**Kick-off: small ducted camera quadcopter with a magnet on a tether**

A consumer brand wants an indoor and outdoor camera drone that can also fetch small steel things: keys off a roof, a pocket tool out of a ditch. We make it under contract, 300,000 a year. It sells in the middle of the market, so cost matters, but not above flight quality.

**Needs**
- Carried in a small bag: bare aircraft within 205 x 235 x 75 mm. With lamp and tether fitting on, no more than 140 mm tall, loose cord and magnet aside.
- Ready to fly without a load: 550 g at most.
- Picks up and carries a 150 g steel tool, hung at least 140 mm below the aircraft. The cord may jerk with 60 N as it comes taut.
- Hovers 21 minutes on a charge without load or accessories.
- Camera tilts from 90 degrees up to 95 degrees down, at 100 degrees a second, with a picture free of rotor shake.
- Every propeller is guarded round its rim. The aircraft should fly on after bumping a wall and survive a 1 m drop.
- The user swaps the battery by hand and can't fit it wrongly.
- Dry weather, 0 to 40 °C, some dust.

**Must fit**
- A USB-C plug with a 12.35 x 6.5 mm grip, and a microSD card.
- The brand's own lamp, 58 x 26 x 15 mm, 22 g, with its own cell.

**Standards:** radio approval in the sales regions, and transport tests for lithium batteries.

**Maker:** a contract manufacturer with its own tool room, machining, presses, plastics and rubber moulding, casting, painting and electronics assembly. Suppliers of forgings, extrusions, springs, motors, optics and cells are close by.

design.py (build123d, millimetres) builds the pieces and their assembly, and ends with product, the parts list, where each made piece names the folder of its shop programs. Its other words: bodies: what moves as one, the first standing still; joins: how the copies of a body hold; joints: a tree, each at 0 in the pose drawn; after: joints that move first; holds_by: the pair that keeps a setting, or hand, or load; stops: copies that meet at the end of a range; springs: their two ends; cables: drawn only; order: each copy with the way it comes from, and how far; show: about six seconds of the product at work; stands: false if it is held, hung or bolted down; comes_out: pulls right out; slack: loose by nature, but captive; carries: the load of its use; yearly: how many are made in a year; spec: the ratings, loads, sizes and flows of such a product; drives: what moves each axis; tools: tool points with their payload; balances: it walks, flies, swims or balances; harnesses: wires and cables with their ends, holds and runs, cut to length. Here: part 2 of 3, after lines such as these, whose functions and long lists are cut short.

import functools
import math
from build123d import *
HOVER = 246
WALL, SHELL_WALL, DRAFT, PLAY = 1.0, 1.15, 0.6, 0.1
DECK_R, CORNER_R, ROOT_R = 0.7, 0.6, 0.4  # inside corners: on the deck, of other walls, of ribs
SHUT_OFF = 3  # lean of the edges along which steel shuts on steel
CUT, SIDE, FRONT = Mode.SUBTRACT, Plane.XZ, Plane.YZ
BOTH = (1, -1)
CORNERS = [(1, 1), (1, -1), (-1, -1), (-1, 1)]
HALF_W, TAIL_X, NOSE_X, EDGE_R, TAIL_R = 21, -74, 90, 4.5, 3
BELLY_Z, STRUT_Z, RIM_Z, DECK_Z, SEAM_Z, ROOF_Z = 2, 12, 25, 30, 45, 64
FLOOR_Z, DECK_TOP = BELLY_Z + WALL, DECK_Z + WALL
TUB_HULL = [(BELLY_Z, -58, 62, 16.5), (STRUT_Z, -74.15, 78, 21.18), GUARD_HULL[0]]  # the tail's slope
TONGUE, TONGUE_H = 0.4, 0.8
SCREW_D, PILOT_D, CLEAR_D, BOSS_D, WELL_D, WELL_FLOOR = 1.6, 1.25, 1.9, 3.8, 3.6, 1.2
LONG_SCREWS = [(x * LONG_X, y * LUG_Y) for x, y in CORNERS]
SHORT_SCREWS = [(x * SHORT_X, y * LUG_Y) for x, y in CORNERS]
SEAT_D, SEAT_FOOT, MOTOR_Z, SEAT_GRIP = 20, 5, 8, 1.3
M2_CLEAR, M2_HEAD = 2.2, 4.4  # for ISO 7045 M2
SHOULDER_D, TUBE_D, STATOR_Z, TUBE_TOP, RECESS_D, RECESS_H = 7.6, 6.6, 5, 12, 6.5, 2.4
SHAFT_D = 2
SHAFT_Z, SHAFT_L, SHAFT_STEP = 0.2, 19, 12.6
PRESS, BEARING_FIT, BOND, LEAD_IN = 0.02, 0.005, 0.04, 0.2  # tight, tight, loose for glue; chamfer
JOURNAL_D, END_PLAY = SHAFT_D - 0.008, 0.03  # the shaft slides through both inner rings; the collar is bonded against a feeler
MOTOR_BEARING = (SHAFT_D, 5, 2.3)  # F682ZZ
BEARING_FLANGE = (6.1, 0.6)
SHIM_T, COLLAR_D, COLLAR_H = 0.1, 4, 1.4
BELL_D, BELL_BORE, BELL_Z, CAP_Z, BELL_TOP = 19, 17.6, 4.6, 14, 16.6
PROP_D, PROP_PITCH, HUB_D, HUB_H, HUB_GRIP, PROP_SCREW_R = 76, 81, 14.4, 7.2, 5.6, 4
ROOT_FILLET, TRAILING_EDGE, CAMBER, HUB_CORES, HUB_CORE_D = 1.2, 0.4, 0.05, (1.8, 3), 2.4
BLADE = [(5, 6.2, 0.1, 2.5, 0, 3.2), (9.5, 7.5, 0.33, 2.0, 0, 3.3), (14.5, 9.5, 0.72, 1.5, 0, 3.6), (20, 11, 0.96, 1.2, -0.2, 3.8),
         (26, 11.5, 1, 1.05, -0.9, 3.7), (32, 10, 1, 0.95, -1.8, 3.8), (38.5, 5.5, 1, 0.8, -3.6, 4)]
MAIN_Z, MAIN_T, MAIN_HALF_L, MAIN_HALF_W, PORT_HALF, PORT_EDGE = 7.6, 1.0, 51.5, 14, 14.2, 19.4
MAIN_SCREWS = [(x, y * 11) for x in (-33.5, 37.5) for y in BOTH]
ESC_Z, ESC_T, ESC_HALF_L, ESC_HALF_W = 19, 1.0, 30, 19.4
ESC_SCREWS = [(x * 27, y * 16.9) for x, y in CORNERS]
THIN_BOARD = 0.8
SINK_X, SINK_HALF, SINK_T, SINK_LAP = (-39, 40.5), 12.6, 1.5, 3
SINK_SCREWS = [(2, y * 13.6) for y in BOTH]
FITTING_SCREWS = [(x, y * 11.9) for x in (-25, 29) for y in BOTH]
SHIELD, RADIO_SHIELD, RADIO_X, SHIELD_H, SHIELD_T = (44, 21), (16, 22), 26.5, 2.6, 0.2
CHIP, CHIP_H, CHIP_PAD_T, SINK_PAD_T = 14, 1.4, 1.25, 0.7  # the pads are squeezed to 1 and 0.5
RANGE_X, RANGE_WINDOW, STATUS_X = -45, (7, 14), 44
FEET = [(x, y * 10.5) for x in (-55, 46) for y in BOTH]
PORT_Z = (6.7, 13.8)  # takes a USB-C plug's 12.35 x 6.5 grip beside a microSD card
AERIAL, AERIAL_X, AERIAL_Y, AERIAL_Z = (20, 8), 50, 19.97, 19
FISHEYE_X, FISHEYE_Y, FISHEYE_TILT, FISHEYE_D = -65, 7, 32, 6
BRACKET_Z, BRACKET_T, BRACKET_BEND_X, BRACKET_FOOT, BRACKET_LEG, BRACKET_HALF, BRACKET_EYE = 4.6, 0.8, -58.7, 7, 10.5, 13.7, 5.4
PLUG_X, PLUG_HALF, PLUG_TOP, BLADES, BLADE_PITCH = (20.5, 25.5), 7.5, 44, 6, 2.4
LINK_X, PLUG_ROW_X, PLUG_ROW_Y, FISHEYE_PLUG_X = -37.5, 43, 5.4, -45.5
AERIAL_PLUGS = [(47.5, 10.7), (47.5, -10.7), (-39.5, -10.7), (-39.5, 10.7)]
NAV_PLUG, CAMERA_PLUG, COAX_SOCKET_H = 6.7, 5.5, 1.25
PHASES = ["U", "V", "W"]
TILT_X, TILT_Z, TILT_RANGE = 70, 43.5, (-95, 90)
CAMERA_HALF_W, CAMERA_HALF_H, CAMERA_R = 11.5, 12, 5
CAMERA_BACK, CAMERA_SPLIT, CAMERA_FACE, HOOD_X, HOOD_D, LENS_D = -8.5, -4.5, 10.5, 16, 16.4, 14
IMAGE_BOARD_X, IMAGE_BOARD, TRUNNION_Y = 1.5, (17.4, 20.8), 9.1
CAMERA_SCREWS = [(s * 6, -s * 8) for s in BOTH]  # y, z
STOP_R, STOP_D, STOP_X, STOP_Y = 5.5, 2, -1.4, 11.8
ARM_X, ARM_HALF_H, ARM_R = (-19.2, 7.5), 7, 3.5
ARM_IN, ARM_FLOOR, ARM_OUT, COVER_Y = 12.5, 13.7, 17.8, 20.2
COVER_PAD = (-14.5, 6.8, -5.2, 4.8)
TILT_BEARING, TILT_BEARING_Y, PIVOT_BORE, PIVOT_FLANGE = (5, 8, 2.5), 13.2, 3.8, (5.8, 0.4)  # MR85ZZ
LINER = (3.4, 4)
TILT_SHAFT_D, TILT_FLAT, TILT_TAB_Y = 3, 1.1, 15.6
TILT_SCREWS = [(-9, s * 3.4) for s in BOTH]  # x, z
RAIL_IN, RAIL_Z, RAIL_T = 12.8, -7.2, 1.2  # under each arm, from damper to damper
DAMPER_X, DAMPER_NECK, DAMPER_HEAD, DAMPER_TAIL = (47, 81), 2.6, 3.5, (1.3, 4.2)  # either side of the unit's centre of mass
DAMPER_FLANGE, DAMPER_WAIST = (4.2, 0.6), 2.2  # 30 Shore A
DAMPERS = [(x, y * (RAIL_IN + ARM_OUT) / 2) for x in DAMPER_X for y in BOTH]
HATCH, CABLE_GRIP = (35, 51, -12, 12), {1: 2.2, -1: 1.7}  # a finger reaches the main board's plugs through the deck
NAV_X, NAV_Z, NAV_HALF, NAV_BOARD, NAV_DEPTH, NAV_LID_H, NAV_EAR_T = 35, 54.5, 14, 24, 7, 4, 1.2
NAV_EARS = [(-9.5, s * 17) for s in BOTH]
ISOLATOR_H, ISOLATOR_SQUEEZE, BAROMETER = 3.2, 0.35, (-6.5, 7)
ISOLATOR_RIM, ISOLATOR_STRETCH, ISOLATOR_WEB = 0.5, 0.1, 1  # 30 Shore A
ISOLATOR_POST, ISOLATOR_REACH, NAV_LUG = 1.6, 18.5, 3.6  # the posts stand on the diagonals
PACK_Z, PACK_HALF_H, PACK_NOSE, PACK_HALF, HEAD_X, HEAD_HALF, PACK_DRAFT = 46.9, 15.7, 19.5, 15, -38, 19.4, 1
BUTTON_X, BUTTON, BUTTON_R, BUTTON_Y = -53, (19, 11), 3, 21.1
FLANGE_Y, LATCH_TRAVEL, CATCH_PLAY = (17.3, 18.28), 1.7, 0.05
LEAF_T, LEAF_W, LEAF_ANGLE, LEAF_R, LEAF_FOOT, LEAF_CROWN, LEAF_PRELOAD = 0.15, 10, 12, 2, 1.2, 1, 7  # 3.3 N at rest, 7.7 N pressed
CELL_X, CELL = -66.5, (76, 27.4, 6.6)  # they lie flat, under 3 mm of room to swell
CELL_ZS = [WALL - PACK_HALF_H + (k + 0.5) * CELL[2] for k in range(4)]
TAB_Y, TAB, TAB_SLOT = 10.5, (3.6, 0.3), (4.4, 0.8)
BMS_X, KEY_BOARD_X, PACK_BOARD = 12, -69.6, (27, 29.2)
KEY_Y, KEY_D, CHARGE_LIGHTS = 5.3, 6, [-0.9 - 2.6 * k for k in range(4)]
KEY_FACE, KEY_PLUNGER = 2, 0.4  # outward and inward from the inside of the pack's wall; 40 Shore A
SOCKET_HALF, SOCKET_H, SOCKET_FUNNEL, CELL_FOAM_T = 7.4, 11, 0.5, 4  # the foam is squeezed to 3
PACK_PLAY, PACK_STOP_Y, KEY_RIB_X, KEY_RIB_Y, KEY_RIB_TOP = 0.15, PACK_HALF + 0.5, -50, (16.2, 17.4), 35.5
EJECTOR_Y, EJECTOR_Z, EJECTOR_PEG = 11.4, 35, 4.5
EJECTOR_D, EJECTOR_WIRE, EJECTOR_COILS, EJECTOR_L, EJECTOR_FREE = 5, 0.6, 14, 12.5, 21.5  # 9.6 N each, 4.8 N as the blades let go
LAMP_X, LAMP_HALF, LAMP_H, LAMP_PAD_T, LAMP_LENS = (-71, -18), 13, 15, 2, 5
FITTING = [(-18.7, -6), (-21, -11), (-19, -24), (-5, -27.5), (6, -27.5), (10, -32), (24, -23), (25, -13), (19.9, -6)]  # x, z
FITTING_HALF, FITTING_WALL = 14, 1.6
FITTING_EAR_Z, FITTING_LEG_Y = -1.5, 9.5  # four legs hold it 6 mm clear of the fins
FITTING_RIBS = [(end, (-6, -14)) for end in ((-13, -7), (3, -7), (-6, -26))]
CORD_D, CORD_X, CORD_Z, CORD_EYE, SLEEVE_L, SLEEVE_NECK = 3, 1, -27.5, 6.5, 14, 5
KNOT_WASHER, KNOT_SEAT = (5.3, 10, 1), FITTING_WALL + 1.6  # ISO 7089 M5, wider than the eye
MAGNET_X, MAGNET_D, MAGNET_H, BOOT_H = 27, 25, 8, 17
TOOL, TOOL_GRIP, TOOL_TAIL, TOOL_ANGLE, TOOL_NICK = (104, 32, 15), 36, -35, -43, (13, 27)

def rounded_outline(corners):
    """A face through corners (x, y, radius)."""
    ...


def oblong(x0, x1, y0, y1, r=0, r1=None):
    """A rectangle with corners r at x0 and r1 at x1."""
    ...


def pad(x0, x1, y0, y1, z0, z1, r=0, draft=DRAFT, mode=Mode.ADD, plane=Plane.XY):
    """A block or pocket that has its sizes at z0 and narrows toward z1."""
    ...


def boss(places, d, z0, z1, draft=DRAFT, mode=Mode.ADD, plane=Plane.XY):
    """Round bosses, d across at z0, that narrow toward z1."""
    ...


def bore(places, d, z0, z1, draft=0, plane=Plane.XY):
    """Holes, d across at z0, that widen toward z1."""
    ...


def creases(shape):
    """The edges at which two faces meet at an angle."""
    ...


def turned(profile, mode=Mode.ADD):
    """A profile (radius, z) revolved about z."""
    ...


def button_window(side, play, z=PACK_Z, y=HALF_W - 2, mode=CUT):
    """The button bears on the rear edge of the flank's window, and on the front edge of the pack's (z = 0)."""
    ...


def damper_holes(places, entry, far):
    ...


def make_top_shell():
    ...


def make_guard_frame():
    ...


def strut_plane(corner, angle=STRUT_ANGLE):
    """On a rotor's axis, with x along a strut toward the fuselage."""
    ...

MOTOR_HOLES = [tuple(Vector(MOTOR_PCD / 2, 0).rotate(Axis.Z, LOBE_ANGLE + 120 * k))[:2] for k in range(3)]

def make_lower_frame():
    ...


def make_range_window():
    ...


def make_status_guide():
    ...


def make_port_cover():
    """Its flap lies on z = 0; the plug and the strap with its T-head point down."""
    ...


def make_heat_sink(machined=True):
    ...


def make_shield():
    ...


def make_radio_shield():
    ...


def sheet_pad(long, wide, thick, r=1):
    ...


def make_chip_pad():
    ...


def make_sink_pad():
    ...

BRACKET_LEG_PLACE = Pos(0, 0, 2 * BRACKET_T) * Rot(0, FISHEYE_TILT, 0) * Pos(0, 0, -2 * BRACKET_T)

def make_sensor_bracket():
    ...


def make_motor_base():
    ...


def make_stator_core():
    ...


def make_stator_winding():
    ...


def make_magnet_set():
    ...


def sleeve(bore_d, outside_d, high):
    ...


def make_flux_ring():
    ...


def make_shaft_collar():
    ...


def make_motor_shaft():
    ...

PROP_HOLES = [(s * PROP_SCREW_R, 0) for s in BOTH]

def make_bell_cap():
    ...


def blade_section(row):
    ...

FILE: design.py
@functools.cache
def make_propeller_ccw():
    with BuildPart() as propeller:
        with PolarLocations(0, 3, 90):
            add(Solid.make_loft([blade_section(row) for row in BLADE]))
        Cylinder(PROP_D / 2, 30, rotation=(0, 0, 30), mode=Mode.INTERSECT)
        add(Rot(0, 0, 30) * boss([(0, 0)], HUB_D, 0, HUB_H, 1, Mode.PRIVATE))
        hub = propeller.faces().filter_by(GeomType.CONE)[0]
        fillet([edge for root in hub.inner_wires() for edge in root.edges()], ROOT_FILLET)
        bore([(0, 0)], SHAFT_D + 0.05, 0, HUB_H, DRAFT)
        bore(PROP_HOLES, M2_CLEAR, 0, HUB_H, DRAFT)
        bore([(x * HUB_CORES[0], y * HUB_CORES[1]) for x, y in CORNERS], HUB_CORE_D, HUB_GRIP - WALL, 0, 1)
        bore(PROP_HOLES, M2_HEAD, HUB_GRIP, HUB_H + 1, 1)
    return propeller.part


def make_propeller_cw():
    with BuildPart() as propeller:
        mirror(make_propeller_ccw(), FRONT)
    return propeller.part


# ---------------------------------------------------------------- camera and tilt unit, about the tilt axis

def camera_block(inset, x0, x1, draft, mode=Mode.ADD):
    wide, high = CAMERA_HALF_W - inset, CAMERA_HALF_H - inset
    return pad(-wide, wide, -high, high, x0, x1, CAMERA_R - inset, draft, mode, FRONT)


def trunnion_holes(reach=2, mode=CUT):
    """A flatted hole for the tilt motor's shaft on the left, a round one for the pivot on the right."""
    with BuildSketch(SIDE.offset(-TRUNNION_Y + 0.5)) as flatted:
        Circle((TILT_SHAFT_D + BOND) / 2)
        with Locations((0, TILT_FLAT + BOND / 2 + 1)):
            Rectangle(4, 2, mode=CUT)
    deep = CAMERA_HALF_W - TRUNNION_Y + 0.5 + reach
    return [extrude(flatted.sketch, -deep, mode=mode),
            boss([(0, 0)], TILT_BEARING[0] + BOND, TRUNNION_Y - 0.5, TRUNNION_Y - 0.5 + deep, 0, mode, SIDE)]


STOP_AT = tuple(Vector(STOP_R, 0).rotate(Axis.Z, -sum(TILT_RANGE) / 2))[:2]


def make_camera_front():
    board_face = IMAGE_BOARD_X + THIN_BOARD
    with BuildPart() as front:
        camera_block(0, CAMERA_SPLIT, CAMERA_FACE, DRAFT)
        fillet(front.faces().sort_by(Axis.X)[-1].edges(), 2.2)
        boss([(0, 0)], HOOD_D + 0.3, CAMERA_FACE, HOOD_X, 1.5, plane=FRONT)
        with BuildPart(mode=CUT) as room:
            camera_block(SHELL_WALL, CAMERA_SPLIT, CAMERA_FACE - SHELL_WALL, DRAFT)
            fillet(room.faces().sort_by(Axis.X)[-1].edges(), 1.2)
            for s in BOTH:
                pad(s * TRUNNION_Y, s * 14, -3.8, 3.8, CAMERA_SPLIT + 1, CAMERA_FACE, 0.5, -DRAFT, CUT, FRONT)
            for y, z in CAMERA_SCREWS:
                pad(y - math.copysign(1.7, y), 2.5 * y, z - math.copysign(1.7, z), 2 * z, board_face, CAMERA_FACE, 1.7, -DRAFT, CUT, FRONT)
        bore([(0, 0)], LENS_D + 0.2, HOOD_X, CAMERA_FACE - 2, DRAFT, FRONT)
        bore(CAMERA_SCREWS, PILOT_D, board_face + 6, board_face, plane=FRONT)
        boss([STOP_AT], STOP_D, -CAMERA_HALF_W + 0.5, -ARM_IN + 0.25, 0, plane=SIDE)
        trunnion_holes()
    return front.part


def make_camera_back(machined=True):
    with BuildPart() as back:
        camera_block(0, CAMERA_SPLIT, CAMERA_BACK, 4)
        fillet(back.faces().sort_by(Axis.X)[0].edges(), 2.2)
        with BuildPart(mode=CUT) as room:
            camera_block(1.3, CAMERA_SPLIT, CAMERA_BACK + 1.4, 6)
            fillet(room.faces().sort_by(Axis.X)[0].edges(), 1)
            for y, z in CAMERA_SCREWS:
                pad(y - math.copysign(3, y), 2.5 * y, z - math.copysign(3, z), 2 * z, CAMERA_SPLIT, CAMERA_BACK, 3, -6, CUT, FRONT)
        boss(CAMERA_SCREWS, 4.5, CAMERA_SPLIT, IMAGE_BOARD_X, 2.5, plane=FRONT)  # they clamp the image board
        for z in (-3.2, 0, 3.2):
            pad(-7, 7, z - 0.7, z + 0.7, CAMERA_BACK, CAMERA_BACK - 1.2, 0.6, 6, plane=FRONT)
        bore(CAMERA_SCREWS, WELL_D, CAMERA_SPLIT - 1.5, CAMERA_BACK - 1, 6, FRONT)
        if machined:
            bore(CAMERA_SCREWS, 1.8, CAMERA_BACK, IMAGE_BOARD_X, plane=FRONT)
    return back.part


def arm_block(inset, y0, y1, draft, mode=Mode.ADD):
    return pad(ARM_X[0] + inset, ARM_X[1] - inset, inset - ARM_HALF_H, ARM_HALF_H - inset, -y0, -y1, ARM_R - inset, draft, mode, SIDE)


def make_yoke():
    back = ARM_X[0] + 1.5
    with BuildPart() as yoke:
        for s in BOTH:
            arm_block(0, s * ARM_OUT, s * 11, -DRAFT)
        pad(ARM_X[0] - 0.3, back + 0.2, -ARM_IN - 0.5, ARM_IN + 0.5, RAIL_Z, 4)
        for s in BOTH:  # room for the camera; the step on the left arm is the end stop
            pad(back - 0.2, 12, -ARM_IN, STOP_Y, 0, s * 9, 0, -DRAFT, CUT)
            pad(STOP_X, 12, 0, ARM_IN, 0, s * 9, 0, -DRAFT, CUT)
        for s in BOTH:
            pad(DAMPER_X[0] - TILT_X - 2.7, DAMPER_X[1] - TILT_X + 2.7, s * RAIL_IN, s * ARM_OUT, RAIL_Z, RAIL_Z + RAIL_T, 2, 0)
        with BuildPart(mode=CUT):
            for s in BOTH:
                arm_block(WALL, s * ARM_OUT, s * ARM_FLOOR, DRAFT)
                pad(ARM_X[0] - 1, back + 1, -CABLE_GRIP[s] / 2, CABLE_GRIP[s] / 2, -s * (ARM_OUT - CABLE_GRIP[s]), -s * ARM_OUT, 0, -2, plane=SIDE)  # cable exits
            for x, z in TILT_SCREWS:
                pad(x - 1.7, x + 1.7, z / 2, 3 * z, -TILT_TAB_Y, -ARM_IN, 1.6, -DRAFT, CUT, SIDE)
            pad(-5.2, 12, -9, 9, TILT_BEARING_Y + TILT_BEARING[2] - 0.3, ARM_IN, 0, -DRAFT, CUT, SIDE)
        bore([(0, 0)], TILT_BEARING[1] + BOND, TILT_BEARING_Y, ARM_OUT, plane=SIDE)
        bore([(0, 0)], TILT_BEARING[1] - 0.8, 11, ARM_OUT, plane=SIDE)
        bore([(0, 0)], 6.1, -11, -ARM_OUT, plane=SIDE)
        bore(TILT_SCREWS, PILOT_D, -11, -ARM_OUT, plane=SIDE)
        damper_holes([(x - TILT_X, y) for x, y in DAMPERS], RAIL_Z, RAIL_Z + RAIL_T)
    return yoke.part


def make_arm_cover():
    """It lies on the arm's rim at z = 0, and its raised panel shows in the cheek window."""
    x0, x1, high, proud = *COVER_PAD[:2], COVER_PAD[3], COVER_Y - ARM_OUT
    with BuildPart() as cover:
        pad(*ARM_X, -ARM_HALF_H, ARM_HALF_H, 0, WALL, ARM_R, 2)
        pad(x0, x1, -high - 0.4, high + 0.4, WALL, proud, 3, 15)
        pad(x0 + WALL, x1 - WALL, 0.6 - high, high - 0.6, 0, proud - WALL, 2, 10, CUT)
        for s in BOTH:  # ribs that centre it in the arm
            pad(-15.5, -12.5, s * (ARM_HALF_H - 2), s * (ARM_HALF_H - WALL - PLAY), 0, -1.2, 0, 2)
    return cover.part


PIVOT_L = TILT_BEARING_Y + TILT_BEARING[2] - TRUNNION_Y


def make_pivot():
    r, (flange, thick) = (TILT_BEARING[0] + BEARING_FIT) / 2, PIVOT_FLANGE
    with BuildPart() as pivot:
        turned([(PIVOT_BORE / 2, -thick), (flange / 2, -thick), (flange / 2, 0), (r, 0), (r, PIVOT_L - LEAD_IN), (r - LEAD_IN, PIVOT_L), (PIVOT_BORE / 2, PIVOT_L)])
        chamfer(pivot.edges().filter_by(GeomType.CIRCLE).group_by(SortBy.RADIUS)[0], LEAD_IN)
    return pivot.part


def make_pivot_liner():
    """It keeps the camera's wires off the brass; its ends stand out of the bore and swell to their free size."""
    r, free, thick = PIVOT_BORE / 2, LINER[1] / 2, PIVOT_FLANGE[1]
    low, high = -thick - LEAD_IN, PIVOT_L + LEAD_IN
    with BuildPart() as liner:
        turned([(LINER[0] / 2, low), (free, low), (free, -thick), (r, LEAD_IN - thick),
                (r, PIVOT_L - LEAD_IN), (free, PIVOT_L), (free, high), (LINER[0] / 2, high)])
    return liner.part


DAMPER_H = TILT_Z + RAIL_Z - DECK_TOP


def make_damper():
    """The waist is the spring. Each conical head is drawn through its hole by the tail beyond it."""
    neck, head, tail, long, top = DAMPER_NECK / 2, DAMPER_HEAD / 2, DAMPER_TAIL[0] / 2, DAMPER_TAIL[1], DAMPER_H + RAIL_T
    barb = [(neck, 0), (head, 0), (head, 0.4), (tail, 1.8), (tail, long), (0, long)]
    flange, thick = DAMPER_FLANGE[0] / 2, DAMPER_FLANGE[1]
    with BuildPart() as damper:
        with BuildSketch(SIDE):
            with BuildLine():
                Polyline((flange, thick), (flange, 0), (neck, 0), *[(r, -WALL - z) for r, z in barb], *[(r, top + z) for r, z in barb[::-1]],
                         (neck, DAMPER_H), (flange, DAMPER_H), (flange, DAMPER_H - thick))
                ThreePointArc((flange, DAMPER_H - thick), (DAMPER_WAIST / 2, DAMPER_H / 2), (flange, thick))
            make_face()
        revolve(axis=Axis.Z)
    return damper.part


def make_tilt_stator():
    with BuildPart() as stator:
        boss([(0, 0)], 11.4, -ARM_FLOOR - 0.05, -ARM_OUT + 0.2, 0, plane=SIDE)
        boss([(0, 0)], 6, -ARM_IN - 0.2, -ARM_FLOOR - 0.1, 0, plane=SIDE)
        pad(-11.5, -2, -5, 5, -TILT_TAB_Y, -TILT_TAB_Y - 0.8, 1, 0, plane=SIDE)  # Hall sensor board
        bore([(0, 0)], TILT_SHAFT_D + 0.06, -ARM_IN, -ARM_OUT + 0.8, plane=SIDE)
        bore([(0, 0)], 8.4, -14.45, -16.55, plane=SIDE)
        bore(TILT_SCREWS, CLEAR_D, -ARM_IN, -ARM_OUT, plane=SIDE)
    return stator.part


def make_tilt_rotor():
    with BuildPart() as rotor:
        boss([(0, 0)], TILT_SHAFT_D, -TRUNNION_Y, -16.5, 0, plane=SIDE)
        boss([(0, 0)], 8, -14.5, -16.5, 0, plane=SIDE)
        pad(-2, 2, TILT_FLAT, 3, -TRUNNION_Y, -CAMERA_HALF_W, 0, 0, CUT, SIDE)
    return rotor.part


def make_lens_barrel():
    long, r = HOOD_X - IMAGE_BOARD_X - THIN_BOARD, LENS_D / 2
    with BuildPart() as barrel:
        turned([(0, 0), (r, 0), (r, 3), (r - 1.5, 3), (r - 1.5, 7), (r, 8), (r, long - 0.4), (0, long - 0.4)])
    return barrel.part


def dome(d, high):
    with BuildPart() as glass:
        with BuildSketch(SIDE):
            with BuildLine():
                Polyline((0, high), (0, 0), (d / 2, 0), (d / 2, 0.3))
                TangentArc((0, high), (d / 2, 0.3), tangent=(1, 0))
            make_face()
        revolve(axis=Axis.Z)
    return glass.part


def make_fisheye():
    with BuildPart() as module:
        pad(-4, 4, -4, 4, 0, 4, 0.6, 0)
        boss([(0, 0)], FISHEYE_D, 0, -2.6, 0)
        add(Pos(0, 0, -2.6) * Rot(180, 0, 0) * dome(FISHEYE_D - 0.8, 1.1))
    return module.part


# ---------------------------------------------------------------- navigation unit, about the middle of its seam

def nav_block(inset, z0, z1, draft=1, mode=Mode.ADD):
    half = NAV_HALF - inset
    return pad(-half, half, -half, half, z0, z1, max(3 - inset, 0.6), draft, mode)


def nav_corners(wide, z0, z1, draft=1, mode=Mode.ADD):
    """Four bars on the diagonals that end round the axes of the isolator's posts."""
    with BuildSketch() as bars:
        with PolarLocations((NAV_HALF + ISOLATOR_REACH) / 2, 4, 45):
            SlotCenterToCenter(ISOLATOR_REACH - NAV_HALF, wide)
    return [extrude(Pos(0, 0, z0) * (bar if z1 > z0 else -bar), abs(z1 - z0), taper=draft, mode=mode) for bar in bars.faces()]


def nav_ears(thick):
    for x, y in NAV_EARS:
        pad(x - 2.2, x + 2.2, math.copysign(NAV_HALF - 2.6, y), y + math.copysign(2.2, y), 0, thick, 2, 0)
    bore(NAV_EARS, CLEAR_D, 0, thick)


def make_nav_tray():
    with BuildPart() as tray:
        nav_block(WALL - SHELL_WALL, 0, -ISOLATOR_H - SHELL_WALL)
        nav_block(1.2, -ISOLATOR_H - SHELL_WALL, -NAV_DEPTH - 0.15)
        nav_corners(NAV_LUG, 0, -ISOLATOR_H - SHELL_WALL)
        nav_ears(-NAV_EAR_T)
        nav_block(WALL, 0, -ISOLATOR_H, mode=CUT)
        nav_corners(ISOLATOR_POST, 0, -ISOLATOR_H, mode=CUT)
        nav_block(2.4, -ISOLATOR_H, WALL - NAV_DEPTH, mode=CUT)
        pad(3, 10.4, -5.5, 5.5, -NAV_DEPTH - 1, 0, 1, 0, CUT)
    return tray.part


def make_nav_lid():
    with BuildPart() as lid:
        nav_block(0, 0, WALL)
        nav_block(1.2, WALL, NAV_LID_H)
        nav_corners(NAV_LUG, 0, WALL)
        nav_ears(WALL)
        nav_block(2.2, 0, NAV_LID_H - WALL, mode=CUT)
    return lid.part


def make_nav_isolator():
    """A rim that is stretched round the board and hangs by four webs from posts, which the lid clamps in the tray's corners."""
    groove, high = NAV_HALF - NAV_BOARD / 2 + ISOLATOR_STRETCH, THIN_BOARD / 2 + ISOLATOR_RIM
    with BuildPart() as isolator:
        nav_block(groove - ISOLATOR_RIM, -high, high, 0)
        nav_corners(ISOLATOR_WEB, -ISOLATOR_WEB / 2, ISOLATOR_WEB / 2, 0)
        with Locations((0, 0, ISOLATOR_SQUEEZE / 2)), PolarLocations(ISOLATOR_REACH, 4, 45):
            Cylinder(ISOLATOR_POST / 2, ISOLATOR_H + ISOLATOR_SQUEEZE)
        nav_block(2.7, -ISOLATOR_H / 2, ISOLATOR_H, 0, CUT)
        nav_block(groove, -THIN_BOARD / 2, THIN_BOARD / 2, 0, CUT)
    return isolator.part


def make_barometer_foam():
    return sheet_pad(4, 4, 4, 0.5)


# ---------------------------------------------------------------- battery

def pack_block(x1, half, inset, way, x0=TAIL_X):
    """One rounded half of the pack's body or head, from the seam up (way 1) or down (-1)."""
    with BuildPart() as block:
        seam = oblong(x0 + inset, x1 - inset, inset - half, half - inset, 4.6 - inset, 0)
        extrude(seam if way > 0 else -seam, PACK_HALF_H - inset, taper=PACK_DRAFT)
        end = block.faces().sort_by(Axis.Z)[-1 if way > 0 else 0]
        fillet(end.edges().sort_by(Axis.X)[:-1], 3.6 - inset)
    return block.part


def key_rebate(grow=0):
    """Under the front of the pack's head, for the ribs on the deck."""
    pad(KEY_RIB_X - 0.8 - grow, 0, -HALF_W, HALF_W, KEY_RIB_TOP + 0.4 + grow - PACK_Z, -PACK_HALF_H - 1, draft=-PACK_DRAFT, mode=CUT)


def socket_notch(mode=CUT):
    return pad(PACK_NOSE - 2, PACK_NOSE + 1, -SOCKET_HALF - 0.2, SOCKET_HALF + 0.2, -SOCKET_H - 0.3, 0, draft=-SHUT_OFF, mode=mode)


def off_seam(room):
    return [edge for edge in creases(room) if abs(edge.center().Z) > 0.1]


def pack_half(way):
    inner, stop, deep = PACK_HALF - WALL, FLANGE_Y[0] - LATCH_TRAVEL - 0.08, way * PACK_HALF_H
    with BuildPart() as half:
        add(pack_block(HEAD_X, HEAD_HALF, 0, way))
        key_rebate()
        add(pack_block(PACK_NOSE, PACK_HALF, 0, way, CELL_X))  # it keeps its full wall past the rebate
        fillet([e for e in creases(half.part) if abs(abs(e.center().Y) - PACK_HALF) < 0.3 and KEY_RIB_X < e.center().X < HEAD_X], ROOT_R)
        with BuildPart(mode=CUT) as wells:  # for the latches
            add(pack_block(HEAD_X, HEAD_HALF, WALL, way))
            key_rebate(WALL)
            pad(TAIL_X, 0, -stop, stop, 0, deep, draft=-DRAFT, mode=CUT)
            fillet(off_seam(wells.part), WALL / 2)
            for s in BOTH:
                pad(BUTTON_X - 12.8, BUTTON_X + 12.8, s * PACK_HALF, s * (stop + 1), way * (LEAF_W / 2 + 0.15), 0, draft=-DRAFT)
        with BuildPart(mode=CUT) as room:  # for the cells, with slots for both boards
            add(pack_block(PACK_NOSE, PACK_HALF, WALL, way))
            fillet(off_seam(room.part), WALL / 2)
            for s in BOTH:
                for x in (BMS_X - 1.3, BMS_X + MAIN_T + 0.3, KEY_BOARD_X + 0.3):
                    pad(x, x + 1, s * (inner - 1.2), s * PACK_HALF, 0, deep, draft=-DRAFT, mode=CUT)
                pad(TAIL_X, KEY_BOARD_X - THIN_BOARD - 0.15, s * (inner - 1.2), s * PACK_HALF, 0, deep, draft=-DRAFT, mode=CUT)
            fillet([e for e in off_seam(room.part) if e.length > 8 and abs(e.center().Y) > inner - 0.6 and e.center().X > KEY_BOARD_X + 1], WALL / 4)
        for s in BOTH:
            button_window(s, 0.15, 0, FLANGE_Y[0])
            if way < 0:  # the welded step
                pad(HEAD_X, BMS_X - 3, s * inner, s * (inner + 0.5), 0, TONGUE_H, draft=0)
            else:
                pad(HEAD_X - 0.1, BMS_X - 2.9, s * (inner - 0.3), s * (inner + 0.5), 0, TONGUE_H, draft=0, mode=CUT)
        bore([(KEY_Y, 0)], KEY_D + 0.3, TAIL_X - 1, TAIL_X + 1.5, plane=FRONT)
        bore([(y, 0) for y in CHARGE_LIGHTS], 1.6, TAIL_X - 1, TAIL_X + 1.5, plane=FRONT)
        if way < 0:
            socket_notch()
    return half.part


def make_pack_upper():
    return pack_half(1)


def make_pack_lower():
    return pack_half(-1)


def make_latch_button():
    """From the underside of its flange outward along z; the ramp is at the front."""
    long, high, flange, top = BUTTON[0] / 2, BUTTON[1] / 2, FLANGE_Y[1] - FLANGE_Y[0], BUTTON_Y - FLANGE_Y[0]
    with BuildPart() as button:
        pad(-long - 1.4, long + 1.4, -high - 1.2, high + 1.2, 0, flange, 2, 0)
        pad(-long, long, -high, high, flange, top, BUTTON_R, 0)
        extrude(SIDE * rounded_outline([(long - 3, top, 0), (long + 0.2, top - 1.7, 0), (long + 0.2, top, 0)]), high, both=True, mode=CUT)
        for x0, x1 in ((1.2 - long, -0.8), (0.8, long - 2.6)):
            pad(x0, x1, 1.2 - high, high - 1.2, 0, top - 1.3, 1.6, 0, CUT)
    return button.part


LEAF_RISE = FLANGE_Y[0] - PACK_HALF - LEAF_T
LEAF_SLOPE = (LEAF_RISE - (2 * LEAF_R + LEAF_T) * (1 - math.cos(math.radians(LEAF_ANGLE)))) / math.sin(math.radians(LEAF_ANGLE))


def make_latch_spring():
    """A bow on two sliding feet at z = 0."""
    a = math.radians(LEAF_ANGLE)
    lead, shift = LEAF_R * math.tan(a / 2), LEAF_T * math.tan(a / 2)
    knee = LEAF_CROWN / 2 + lead
    heel = knee + LEAF_RISE / math.tan(a)
    toe = heel + shift + lead + LEAF_FOOT
    right = [(knee, LEAF_RISE, LEAF_R), (heel, 0, LEAF_R + LEAF_T), (toe, 0, 0), (toe, LEAF_T, 0),
             (heel + shift, LEAF_T, LEAF_R), (knee + shift, LEAF_RISE + LEAF_T, LEAF_R + LEAF_T)]
    with BuildPart() as spring:
        extrude(SIDE * rounded_outline(right + [(-x, z, r) for x, z, r in right[::-1]]), LEAF_W / 2, both=True)
    return spring.part


def make_power_key():
    with BuildPart() as key:
        turned([(0, KEY_FACE), (KEY_D / 2 - 0.3, KEY_FACE), (KEY_D / 2, KEY_FACE - 0.3), (KEY_D / 2, -0.1), (4.6, -0.1), (4.6, -2.6), (3.6, -2.6), (3.4, -0.9),
                (2.3, -0.9), (2.1, -KEY_PLUNGER), (0, -KEY_PLUNGER)])
    return key.part


def make_charge_guide():
    middle = sum(CHARGE_LIGHTS) / len(CHARGE_LIGHTS)
    with BuildPart() as guide:
        pad(-5.2, 5.2, -2, 2, -0.05, -1.25, 0.6, 0)
        boss([(y - middle, 0) for y in CHARGE_LIGHTS], 1.4, -0.05, WALL, 0)
    return guide.part


def make_cell():
    """Each tab has a fold for slack, and stands through the battery board to be soldered on its open face."""
    (long, wide, thick), board, wall = CELL, BMS_X - CELL_X, (TAB[1] - TAB_SLOT[1]) / 2
    fold = [(long, 0), (long + 0.3, 0), (long + 1.2, 0.8), (board - 0.4, wall), (board + MAIN_T + 1.2, wall)]
    strip = rounded_outline([(x, z + s * TAB[1] / 2, 0) for s in BOTH for x, z in fold[::s]])
    with BuildPart() as cell:
        pad(-wide / 2, wide / 2, -thick / 2, thick / 2, 0, long, 2.6, 0, plane=FRONT)
        for s in BOTH:
            extrude(SIDE.offset(s * TAB_Y) * strip, TAB[0] / 2, both=True)
    return cell.part


def make_cell_foam():
    return sheet_pad(66, 7, CELL_FOAM_T)


def make_ejector_spring():
    return sleeve(EJECTOR_D - 2 * EJECTOR_WIRE, EJECTOR_D, EJECTOR_L)


BLADE_YS = [(k - (BLADES - 1) / 2) * BLADE_PITCH for k in range(BLADES)]


def make_battery_socket():
    with BuildPart() as socket:
        pad(BMS_X + MAIN_T, PACK_NOSE, -SOCKET_HALF, SOCKET_HALF, -SOCKET_H, -0.2, draft=0)
        for y in BLADE_YS:
            pad(BMS_X + 2, PACK_NOSE, y - 0.35, y + 0.35, 0.7 - SOCKET_H, PLUG_TOP - PACK_Z - 0.7, draft=0, mode=CUT)
        chamfer([edge for mouth in socket.faces().sort_by(Axis.X)[-1].inner_wires() for edge in mouth.edges()], SOCKET_FUNNEL)
    return socket.part


def make_battery_plug():
    with BuildPart() as plug:
        pad(*PLUG_X, -PLUG_HALF, PLUG_HALF, ESC_Z + ESC_T, PLUG_TOP, 0.6, 0)
        chamfer(plug.faces().sort_by(Axis.Z)[-1].edges(), 0.5)
        for y in BLADE_YS:
            pad(BMS_X + 3, PLUG_X[0], y - 0.3, y + 0.3, PACK_Z - SOCKET_H + 1, PLUG_TOP - 1, draft=0)
    return plug.part


# ---------------------------------------------------------------- bare boards

def bare_board(long, wide, thick, r=1, holes=()):
    with BuildPart() as board:
        add(sheet_pad(long, wide, thick, r))
        if holes:
            bore(holes, 1.8, 0, thick)
    return board.part


MAIN_OUTLINE = [(-MAIN_HALF_L, -MAIN_HALF_W, 1), (MAIN_HALF_L, -MAIN_HALF_W, 1), (MAIN_HALF_L, MAIN_HALF_W, 1), (PORT_HALF, MAIN_HALF_W, 1),
                (PORT_HALF, PORT_EDGE, 1), (-PORT_HALF, PORT_EDGE, 1), (-PORT_HALF, MAIN_HALF_W, 1), (-MAIN_HALF_L, MAIN_HALF_W, 1)]


def make_main_board():
    with BuildPart() as board:
        extrude(rounded_outline(MAIN_OUTLINE), MAIN_T)
        bore(MAIN_SCREWS, 1.8, 0, MAIN_T)
    return board.part


def make_motor_board():
    return bare_board(2 * ESC_HALF_L, 2 * ESC_HALF_W, ESC_T, 2, ESC_SCREWS)


def make_image_board():
    return bare_board(*IMAGE_BOARD, THIN_BOARD, 2.5, CAMERA_SCREWS)


def make_nav_board():
    return bare_board(NAV_BOARD, NAV_BOARD, THIN_BOARD)


def make_battery_board():
    with BuildPart() as board:
        add(bare_board(*PACK_BOARD, MAIN_T, 3))
        with BuildSketch():
            with Locations(*[(s * TAB_Y, z) for z in CELL_ZS for s in BOTH]):
                SlotOverall(*TAB_SLOT)
        extrude(amount=MAIN_T, mode=CUT)
    return board.part


def make_key_board():
    return bare_board(*PACK_BOARD, THIN_BOARD, 3)


def make_antenna():
    return bare_board(*AERIAL, THIN_BOARD)


# ---------------------------------------------------------------- lamp, tether and load

def make_lamp_case():
    with BuildPart() as case:
        pad(*LAMP_X, -LAMP_HALF, LAMP_HALF, 0, LAMP_H, draft=0)
        fillet(case.edges().filter_by(Axis.X), 3)
        fillet(case.faces().sort_by(Axis.X)[0].edges(), 2)
    return case.part


def make_lamp_lens():
    with BuildPart() as lens:
        pad(3 - LAMP_HALF, LAMP_HALF - 3, 3, LAMP_H - 0.5, LAMP_X[1], LAMP_X[1] + LAMP_LENS, 3.5, 8, plane=FRONT)
        fillet(lens.faces().sort_by(Axis.X)[-1].edges(), 2.2)
    return lens.part


def between_legs(mode=CUT):
    return pad(-36, 40, -FITTING_LEG_Y, FITTING_LEG_Y, FITTING[0][1] - 3.5, BELLY_Z + 20, draft=-1, mode=mode)


def fitting_legs():
    with BuildPart() as legs:
        for (x, _), (root, top) in zip(FITTING_SCREWS[::2], (FITTING[0], FITTING[-1])):
            s = math.copysign(1, x)
            leg = [(x + 2.5 * s, BELLY_Z, 0), (x + 2.5 * s, FITTING_EAR_Z, 0), (x - 2.2 * s, FITTING_EAR_Z, 0.5), (root + 0.6 * s, top - 2.6, 0),
                   (root - 0.4 * s, top - 1, 0), (root - 3.6 * s, top - 1, 0), (x - 3.2 * s, BELLY_Z, 0)]
            extrude(SIDE * rounded_outline(leg), FITTING_HALF, taper=DRAFT, both=True)
            pad(x - BOSS_D / 2, x + BOSS_D / 2, 0.2 - FITTING_HALF, FITTING_HALF - 0.2, FITTING_EAR_Z, BELLY_Z, draft=0)  # level lands for the frame and the screws' heads
        between_legs()
    return legs.part


def make_belly_fitting():
    outline = rounded_outline([(x, z, 2.5 if z else 0) for x, z in FITTING])
    with BuildSketch() as pockets:
        add(outline)
        offset(amount=-FITTING_WALL + 0.2)
        for a, b in FITTING_RIBS:
            SlotCenterPoint(((a[0] + b[0]) / 2, (a[1] + b[1]) / 2), b, FITTING_WALL, mode=CUT)
    with BuildPart() as fitting:
        extrude(SIDE * outline, FITTING_HALF, taper=DRAFT)
        for face in pockets.sketch.faces():
            extrude(-(SIDE.offset(FITTING_HALF) * face), FITTING_HALF - FITTING_WALL / 2, taper=DRAFT, mode=CUT)
        mirror(about=SIDE)
        add(fitting_legs())
        pad(CORD_X - 6, CORD_X + 6, CORD_Z + FITTING_WALL + 0.1, CORD_Z + 12, -1, 1, 1, 0, CUT, SIDE)  # room for the knot
        bore(FITTING_SCREWS, CLEAR_D, FITTING_EAR_Z, BELLY_Z)
        bore([(CORD_X, 0)], CORD_EYE, CORD_Z - 1, CORD_Z + 3)
    return fitting.part


def make_cord_sleeve():
    neck, top, spigot = SLEEVE_NECK / 2, FITTING_WALL + 0.1, KNOT_SEAT + KNOT_WASHER[2]
    grip = KNOT_WASHER[0] / 2 + 2 * PLAY
    with BuildPart() as stiffener:
        turned([(CORD_D / 2, -SLEEVE_L), (2.5, -SLEEVE_L), (4.2, -0.8), (neck, -0.8), (neck, top), (4.1, top),
                (grip + 0.5, KNOT_SEAT), (grip, KNOT_SEAT), (grip, spigot), (CORD_D / 2 + 0.2, spigot)])
    return stiffener.part


def make_knot():
    with BuildPart() as knot:
        Torus(2, CORD_D / 2)
        with Locations((0, 0, 1.9)):
            Torus(1.8, CORD_D / 2 - 0.1, rotation=(70, 0, 0))
    return knot.part


def make_knot_boot():
    with BuildPart() as boot:
        turned([(MAGNET_D / 2, 0), (MAGNET_D / 2 - 0.3, 2), (7.5, 11), (3.2, BOOT_H), (1.8, BOOT_H),
                (1.8, BOOT_H - 1), (6.1, 10.3), (MAGNET_D / 2 - 1.9, 1.7), (MAGNET_D / 2 - 1.7, 0)])
    return boot.part

def make_pot_magnet():
    with BuildPart() as pot:
        boss([(0, 0)], MAGNET_D, 0, MAGNET_H, 0)
        turned([(10, 0), (10.8, 0), (10.8, 0.5), (10, 0.5)], CUT)
        bore([(0, 0)], 4, 1.5, MAGNET_H)
    return pot.part


def make_eye_bolt():
    with BuildPart() as eye:
        boss([(0, 0)], 4, 0, -5.5, 0)
        boss([(0, 0)], 8, 0, 2.5, 10)
        with Locations((0, 0, 6.5)):
            Torus(4, 1.2, rotation=(90, 0, 0))
    return eye.part


def make_tool_handles():
    long, wide, high = TOOL
    with BuildPart() as tool:
        pad(TOOL_TAIL + TOOL_GRIP, TOOL_TAIL + long - 12, -3, 3, 3, high - 3, draft=0)
        for s in BOTH:
            extrude(oblong(TOOL_TAIL + TOOL_GRIP, TOOL_TAIL + long, *sorted((s * 1.5, s * wide / 2)), 0, 6), high)
            for z in (3, 8.5):  # folded blades
                pad(TOOL_TAIL + TOOL_GRIP + 4, TOOL_TAIL + long - 28, s * (wide / 2 - 1), s * wide, z, z + 3.5, draft=0, mode=CUT)
            pad(TOOL_NICK[0], TOOL_NICK[1], 9.2, 11.4, s * (wide / 2 - 1.8), s * wide, 1, 0, CUT, SIDE)
        boss([(TOOL_TAIL + long - 7, s * 8.2) for s in BOTH], 6, high, high + 1, 20)
    return tool.part


def make_tool_grip():
    with BuildPart() as grip:
        extrude(oblong(TOOL_TAIL, TOOL_TAIL + TOOL_GRIP, -TOOL[1] / 2 - 1, TOOL[1] / 2 + 1, 9, 0), TOOL[2])
        pad(TOOL_TAIL + 1, -MAGNET_D / 2 - 2, -TOOL[1] / 2, TOOL[1] / 2, TOOL[2], TOOL[2] + 2, 8, 40)
    return grip.part


# ---------------------------------------------------------------- standard parts

def pan_screw(d, long, tapping=False):
    """ISO 7045, or a thread-forming screw with a point."""
    head, high = (0.94 * d, 0.83 * d) if tapping else (d, 0.8 * d)
    tip, lead = (0.1 * d, 0.8 * d) if tapping else (0.38 * d, 0.12 * d)
    with BuildPart() as screw:
        turned([(0, -long), (tip, -long), (d / 2, lead - long), (d / 2, 0), (head, 0), (head, high / 2), (0.62 * head, high), (0, high)])
        with Locations((0, 0, high)):
            Box(d, 0.22 * d, high, mode=CUT)
            Box(0.22 * d, d, high, mode=CUT)
    return screw.part


def bearing_ring(size, outer, flange=None):
    r0, r1, wide = size[0] / 2, size[1] / 2, size[2]
    land, gap = r0 + 0.45, 0.03 * outer
    race = [(land + 4 * gap, wide), (land + 4 * gap, 0.7 * wide + gap), (r1 - 0.5 + gap, 0.7 * wide + gap),
            (r1 - 0.5 + gap, 0.3 * wide - gap), (land + 4 * gap, 0.3 * wide - gap), (land + 4 * gap, 0)]
    rim = [(flange[0] / 2, 0), (flange[0] / 2, flange[1]), (r1, flange[1])] if flange else [(r1, 0)]
    with BuildPart() as piece:
        turned(race + (rim + [(r1, wide)] if outer else [(r0, 0), (r0, wide)]))
    return piece.part


# ---------------------------------------------------------------- places

AIR = Pos(0, 0, HOVER)
UNDER = Rot(180, 0, 0)
SEATS = [AIR * Location(strut_plane(corner)) * Pos(0, 0, MOTOR_Z) for corner in CORNERS]
BEARING_SEATS = [seat * end for seat in SEATS for end in (Pos(0, 0, RECESS_H - BEARING_FLANGE[1]), Pos(0, 0, TUBE_TOP + BEARING_FLANGE[1]) * UNDER)]
SHIM_Z = RECESS_H - BEARING_FLANGE[1] - SHIM_T - END_PLAY
TILT = AIR * Pos(TILT_X, 0, TILT_Z)
AHEAD, ASTERN = Location(FRONT), Location(Plane((0, 0, 0), x_dir=(0, -1, 0), z_dir=(-1, 0, 0)))
OUTWARD = {s: Rot(-90 * s, 0, 0) for s in BOTH}
NAV = AIR * Pos(NAV_X, 0, NAV_Z)
NAV_BOARD_Z = -(ISOLATOR_H + THIN_BOARD) / 2
PACK = AIR * Pos(0, 0, PACK_Z)
BRACKET = AIR * Pos(BRACKET_BEND_X, 0, BRACKET_Z)
EYES = [BRACKET * BRACKET_LEG_PLACE * Pos(-BRACKET_EYE, s * FISHEYE_Y, BRACKET_T) for s in BOTH]
LOAD = Pos(MAGNET_X, 0, 0) * Rot(0, 0, TOOL_ANGLE)
MAGNET_TOP = TOOL[2] + MAGNET_H

if __name__ == "__main__":
    base, core, winding, magnets, flux_ring = make_motor_base(), make_stator_core(), make_stator_winding(), make_magnet_set(), make_flux_ring()
    cap, shaft, collar, shim = make_bell_cap(), make_motor_shaft(), make_shaft_collar(), sleeve(SHAFT_D + 0.05, 2.9, SHIM_T)
    outer_ring, inner_ring = bearing_ring(MOTOR_BEARING, True, BEARING_FLANGE), bearing_ring(MOTOR_BEARING, False)
    clockwise, anticlockwise = make_propeller_cw(), make_propeller_ccw()
    antenna, fisheye, damper, arm_cover = make_antenna(), make_fisheye(), make_damper(), make_arm_cover()
    cell, cell_foam, button, leaf = make_cell(), make_cell_foam(), make_latch_button(), make_latch_spring()
    m2x4, m2x8, m16x4, m16x8 = (pan_screw(d, long) for d in (2, SCREW_D) for long in (4, 8))
    ejector = make_ejector_spring()
    form4, form5, form12, form16 = (pan_screw(SCREW_D, long, True) for long in (4, 5, 12, 16))
    assembly = Compound(children=[
        AIR * make_lower_frame(),  # Lower frame-1
        AIR * make_guard_frame(),  # Guard frame-1
        AIR * make_top_shell(),  # Top shell-1
        *[AIR * Pos(x, y, RIM_Z - WELL_FLOOR) * UNDER * form16 for x, y in LONG_SCREWS],  # Long body screw
        *[AIR * Pos(x, y, RIM_Z - WELL_FLOOR) * UNDER * form5 for x, y in SHORT_SCREWS],  # Short body screw
        AIR * make_heat_sink(),  # Heat sink-1
        *[AIR * Pos(x, y, BELLY_Z) * UNDER * m16x4 for x, y in SINK_SCREWS],  # Sink screw
        AIR * Pos(RANGE_X, 0, FLOOR_Z) * make_range_window(),  # Range window-1
        AIR * Pos(STATUS_X, 0, FLOOR_Z) * make_status_guide(),  # Status light guide-1
        AIR * Pos(0, TUB_HULL[1][3], sum(PORT_Z) / 2) * OUTWARD[1] * Rot(0, 0, 180) * make_port_cover(),  # Port cover-1
        *[seat * base for seat in SEATS],  # Motor base
        *[seat * Pos(0, 0, STATOR_Z) * core for seat in SEATS],  # Stator core
        *[seat * Pos(0, 0, STATOR_Z) * winding for seat in SEATS],  # Stator winding
        *[seat * outer_ring for seat in BEARING_SEATS],  # Motor bearing outer
        *[seat * inner_ring for seat in BEARING_SEATS],  # Motor bearing inner
        *[seat * Pos(0, 0, CAP_Z) * cap for seat in SEATS],  # Bell cap
        *[seat * Pos(0, 0, BELL_Z) * flux_ring for seat in SEATS],  # Flux ring
        *[seat * Pos(0, 0, STATOR_Z) * magnets for seat in SEATS],  # Rotor magnets
        *[seat * Pos(0, 0, SHAFT_Z) * shaft for seat in SEATS],  # Motor shaft
        *[seat * Pos(0, 0, SHIM_Z) * shim for seat in SEATS],  # Shim
        *[seat * Pos(0, 0, SHIM_Z - COLLAR_H) * collar for seat in SEATS],  # Shaft collar
        *[seat * Pos(x, y, -SEAT_GRIP) * UNDER * m2x4 for seat in SEATS for x, y in MOTOR_HOLES],  # Motor screw
        *[seat * Pos(0, 0, BELL_TOP) * clockwise for seat in SEATS[::2]],  # Propeller CW
        *[seat * Pos(0, 0, BELL_TOP) * anticlockwise for seat in SEATS[1::2]],  # Propeller CCW
        *[seat * Pos(x, y, BELL_TOP + HUB_GRIP) * m2x8 for seat in SEATS for x, y in PROP_HOLES],  # Propeller screw
        AIR * Pos(0, 0, MAIN_Z) * make_main_board(),  # Main board-1
        AIR * Pos(0, 0, MAIN_Z - CHIP_H) * sheet_pad(CHIP, CHIP, CHIP_H, 0.2),  # Processor-1
        AIR * Pos(0, 0, MAIN_Z - SHIELD_H + SHIELD_T) * make_chip_pad(),  # Chip thermal pad-1
        AIR * Pos(0, 0, MAIN_Z - SHIELD_H) * make_shield(),  # Shield-1
        AIR * Pos(RADIO_X, 0, MAIN_Z + MAIN_T + SHIELD_H) * UNDER * make_radio_shield(),  # Radio shield-1
        AIR * Pos(0, 0, FLOOR_Z + SINK_T) * make_sink_pad(),  # Sink thermal pad-1
        AIR * Pos(RANGE_X, 0, MAIN_Z) * UNDER * sheet_pad(5, 11, 3.2),  # Range sensor-1
        *[AIR * Pos(x, y, MAIN_Z + MAIN_T) * m16x4 for x, y in MAIN_SCREWS],  # Main board screw
        AIR * Pos(0, 0, ESC_Z) * make_motor_board(),  # Motor board-1
        AIR * make_battery_plug(),  # Battery plug-1
        *[AIR * Pos(x, y, ESC_Z + ESC_T) * form5 for x, y in ESC_SCREWS],  # Motor board screw
        *[AIR * Pos(x * AERIAL_X, y * AERIAL_Y, AERIAL_Z) * Rot(0, 0, 90 - 90 * y) * OUTWARD[-1] * antenna for x, y in CORNERS],  # Antenna
        BRACKET * make_sensor_bracket(),  # Sensor bracket-1
        *[eye * fisheye for eye in EYES],  # Fisheye camera
        *[AIR * Pos(x, y, BRACKET_Z + BRACKET_T) * form4 for x, y in FEET[:2]],  # Bracket screw
        TILT * make_yoke(),  # Yoke-1
        *[AIR * Pos(x, y, DECK_TOP) * damper for x, y in DAMPERS],  # Damper
        *[TILT * Pos(0, s * ARM_OUT, 0) * OUTWARD[s] * arm_cover for s in BOTH],  # Arm cover
        TILT * make_tilt_stator(),  # Tilt motor stator-1
        TILT * make_tilt_rotor(),  # Tilt motor rotor-1
        *[TILT * Pos(x, TILT_TAB_Y + 0.8, z) * OUTWARD[1] * form4 for x, z in TILT_SCREWS],  # Tilt motor screw
        TILT * Pos(0, -TILT_BEARING_Y, 0) * OUTWARD[-1] * bearing_ring(TILT_BEARING, True),  # Tilt bearing outer-1
        TILT * Pos(0, -TILT_BEARING_Y, 0) * OUTWARD[-1] * bearing_ring(TILT_BEARING, False),  # Tilt bearing inner-1
        TILT * Pos(0, -TRUNNION_Y - PIVOT_L, 0) * OUTWARD[1] * make_pivot(),  # Pivot-1
        TILT * Pos(0, -TRUNNION_Y - PIVOT_L, 0) * OUTWARD[1] * make_pivot_liner(),  # Pivot liner-1
        TILT * make_camera_front(),  # Camera front-1
        TILT * make_camera_back(),  # Camera back-1
        TILT * Pos(IMAGE_BOARD_X, 0, 0) * AHEAD * make_image_board(),  # Image board-1
        TILT * Pos(IMAGE_BOARD_X + THIN_BOARD, 0, 0) * AHEAD * make_lens_barrel(),  # Lens module-1
        TILT * Pos(HOOD_X - 0.4, 0, 0) * AHEAD * dome(LENS_D - 2, 2),  # Lens glass-1
        *[TILT * Pos(CAMERA_SPLIT - 1.5, y, z) * ASTERN * form12 for y, z in CAMERA_SCREWS],  # Camera screw
        NAV * make_nav_tray(),  # Navigation tray-1
        NAV * Pos(*BAROMETER, WALL - NAV_DEPTH) * make_barometer_foam(),  # Barometer foam-1
        NAV * Pos(0, 0, -ISOLATOR_H / 2) * make_nav_isolator(),  # Navigation isolator-1
        NAV * Pos(0, 0, NAV_BOARD_Z) * make_nav_board(),  # Navigation board-1
        NAV * Pos(0, 0, NAV_BOARD_Z + THIN_BOARD) * sheet_pad(18, 18, 2),  # Patch antenna-1
        NAV * make_nav_lid(),  # Navigation lid-1
        *[NAV * Pos(x, y, WALL) * pan_screw(SCREW_D, 6, True) for x, y in NAV_EARS],  # Navigation screw
        PACK * make_pack_lower(),  # Pack lower half-1
        PACK * make_pack_upper(),  # Pack upper half-1
        *[PACK * Pos(CELL_X, 0, z) * Rot(180 * k, 0, 0) * cell for k, z in enumerate(CELL_ZS)],  # Cell
        *[PACK * Pos(CELL_X + CELL[0] / 2, s * 7, PACK_HALF_H - WALL - CELL_FOAM_T) * cell_foam for s in BOTH],  # Cell foam
        PACK * Pos(BMS_X, 0, 0) * AHEAD * make_battery_board(),  # Battery board-1
        PACK * make_battery_socket(),  # Battery socket-1
        PACK * Pos(KEY_BOARD_X, 0, 0) * ASTERN * make_key_board(),  # Key board-1
        PACK * Pos(TAIL_X + WALL, KEY_Y, 0) * ASTERN * make_power_key(),  # Power key-1
        PACK * Pos(TAIL_X + WALL, sum(CHARGE_LIGHTS) / 4, 0) * ASTERN * make_charge_guide(),  # Charge light guide-1
        *[PACK * Pos(BUTTON_X, s * FLANGE_Y[0], 0) * OUTWARD[s] * button for s in BOTH],  # Latch button
        *[PACK * Pos(BUTTON_X, s * PACK_HALF, 0) * OUTWARD[s] * leaf for s in BOTH],  # Latch spring
        *[AIR * Pos(PACK_NOSE, s * EJECTOR_Y, EJECTOR_Z) * AHEAD * ejector for s in BOTH],  # Ejector spring
        AIR * Pos(sum(LAMP_X) / 2, 0, ROOF_Z) * sheet_pad(48, 23, LAMP_PAD_T, 2),  # Lamp pad-1
        AIR * Pos(0, 0, ROOF_Z + LAMP_PAD_T) * make_lamp_case(),  # Lamp case-1
        AIR * Pos(0, 0, ROOF_Z + LAMP_PAD_T) * make_lamp_lens(),  # Lamp lens-1
        AIR * make_belly_fitting(),  # Belly fitting-1
        *[AIR * Pos(x, y, FITTING_EAR_Z) * UNDER * m16x8 for x, y in FITTING_SCREWS],  # Fitting screw
        AIR * Pos(CORD_X, 0, CORD_Z) * make_cord_sleeve(),  # Cord sleeve-1
        AIR * Pos(CORD_X, 0, CORD_Z + KNOT_SEAT) * sleeve(*KNOT_WASHER),  # Knot washer-1
        AIR * Pos(CORD_X, 0, CORD_Z + KNOT_SEAT + KNOT_WASHER[2] + CORD_D / 2) * make_knot(),  # Cord knot-1
        LOAD * Pos(0, 0, TOOL[2]) * make_pot_magnet(),  # Pot magnet-1
        LOAD * Pos(0, 0, MAGNET_TOP) * make_eye_bolt(),  # Eye bolt-1
        LOAD * Pos(0, 0, MAGNET_TOP) * make_knot_boot(),  # Knot boot-1
        LOAD * make_tool_handles(),  # Tool handles-1
        LOAD * make_tool_grip(),  # Tool grip-1
    ])


# ---------------------------------------------------------------- product

GREY, DARK, BLACK = "#55565c plastic", "#2e2e32 plastic", "#151517 plastic"
UP, DOWN, FORE, AFT, LEFT, RIGHT = [0, 0, 1], [0, 0, -1], [1, 0, 0], [-1, 0, 0], [0, 1, 0], [0, -1, 0]
MOTOR_KIT = "frameless brushless motor 1507, 12 slots 14 poles, 3150 rpm/V, 16 V 19 A peak"
TILT_MOTOR = "brushless gimbal motor 11 x 4 with two bearings and two Hall sensors, 5 V 0.4 A"
LENS_MODULE = "camera module 1/1.3 inch 12 MP with f/2.8 155 degree lens, 3.3 V 0.5 W"
LAMP = "clip-on LED drone lamp 1 W with its own cell and switch"
MOTORS = range(1, 5)


def made(folder, material, finish, **more):
    return {"folder": folder, "material": material, "finish": finish, **more}


def bought(name, material, finish, grams, **more):
    return {"bought": name, "material": material, "finish": finish, "grams": grams, **more}


def screw(size):
    return {"bought": size, "finish": "blackened steel"}


def copies(name, count, first=1):
    return [f"{name}-{k}" for k in range(first, first + count)]


def air(x, y, z):
    return [x, y, HOVER + z]


def put(names, way=None, travel=30, **more):
    step = {"put": [names] if isinstance(names, str) else names, **more}
    return {**step, "from": way, "travel": travel} if way else step


def propeller(n):
    return f"Propeller {'CW' if n % 2 else 'CCW'}-{(n + 1) // 2}"


def motor_steps(n):
    lower, upper = ([f"Motor bearing {ring}-{k}" for ring in ("outer", "inner")] for k in (2 * n - 1, 2 * n))
    return [{"group": f"bell {n}", "steps": [put(f"Flux ring-{n}"), put(f"Rotor magnets-{n}", DOWN), put(f"Bell cap-{n}", UP), put(f"Motor shaft-{n}", UP)]},
            {"group": f"motor {n}", "steps": [put(f"Motor base-{n}"), put(lower, DOWN), put(upper, UP), put([f"Stator core-{n}", f"Stator winding-{n}"], UP),
                                              put(f"@bell {n}", UP), put(f"Shim-{n}", DOWN), put(f"Shaft collar-{n}", DOWN)]}]


def spot(place, x, y, z):
    return list((place * Pos(x, y, z)).position)


def heading(place, x, y, z):
    return list((Vector(spot(place, x, y, z)) - place.position).normalized())


def on_main(ref, **more):
    return {"board": "Main board-1", "ref": ref, **more}


def fine_wires(nets, amps, gauge=32):
    colours = iter(["white", "yellow", "blue", "green", "grey", "violet"])
    supply = {"VLINK": "red", "+3V3": "red", "GND": "black"}
    return [[net, f"a.{k}", f"b.{k}", f"AWG{gauge} flex {supply.get(net) or next(colours)}", amps if net in supply or net.startswith("TILT") else 0.01]
            for k, net in enumerate(nets, 1)]


def motor_leads(n):
    seat, (sx, sy) = SEATS[n - 1], CORNERS[n - 1]
    return {"name": f"Motor leads {n}", "after": "@motor board",
            "ends": {"a": {"on": f"Stator winding-{n}", "by": "lead", "at": spot(seat, 5.8, 0, 3.5), "out": heading(seat, 1, 0, -0.6),
                           "row": heading(seat, 0, 1, 0), "pitch": 2},
                     "b": {"board": "Motor board-1", "ref": f"J{n}", "out": [0, sy, 0]}},
            "holds": {name: {"by": "tape", "on": "Lower frame-1", "at": spot(seat, x, 0, 2.1), "along": heading(seat, 1, 0, 0)}
                      for name, x in (("outer", 18), ("inner", 27))},
            "runs": [["a", 13, "outer", 9.1, "inner", 29, spot(seat, 37, 0, 6), spot(seat, 43, 0, 12.5), "b"]],
            "wires": [[f"M{n}{phase}", f"a.{k}", f"b.{k}", "AWG20 silicone black", 7.5] for k, phase in enumerate(PHASES, 1)]}


def down_from_arm(s):
    """From the rear of a yoke arm through the deck."""
    return [air(47, s * 15, TILT_Z), air(42, s * 11, 42), air(41, s * 8, 35), air(PLUG_ROW_X, s * PLUG_ROW_Y, 24)]


def arm_hold(s):
    """The notch in the arm's rear wall, which the cover closes."""
    return {"by": "Yoke-1", "at": spot(TILT, ARM_X[0] + WALL / 2, s * (ARM_OUT - CABLE_GRIP[s] / 2), 0), "along": AFT}


def antenna_lead(n):
    side = CORNERS[n - 1][1]
    return {"name": f"Antenna lead {n}", "after": "@main board",
            "ends": {"a": {"board": f"Antenna-{n}", "ref": "J1", "out": [-0.8 if n < 3 else 0, -0.3 * side, -1]},
                     "b": {"on": "Main board-1", "by": "U.FL", "at": air(*AERIAL_PLUGS[n - 1], MAIN_Z + MAIN_T + COAX_SOCKET_H),  # sockets J7 to J10, given by their place
                           "out": UP, "exit": [-0.6 if n < 3 else 0, side, 0], "keyed": "length"}},
            "runs": [["a", 18 if n < 3 else 25, "b"]], "cables": [{"kind": "coax", "d": 0.81, "from": "a", "to": "b", "amps": 0.05}]}


def fisheye_lead(n):
    eye = EYES[n - 1]
    return {"name": f"Fisheye lead {n}", "after": "@main board",
            "ends": {"a": {"on": f"Fisheye camera-{n}", "by": "lead", "at": spot(eye, 2, 0, 4), "out": heading(eye, 1, 0, 1), "row": LEFT, "pitch": 0.5},
                     "b": on_main(f"J{4 + n}", keyed="each lies straight ahead of its camera")},
            "runs": [["a", 11, "b"]], "cables": [{"kind": "FFC 8-way 0.5 pitch", "from": "a", "to": "b", "amps": 0.05}]}
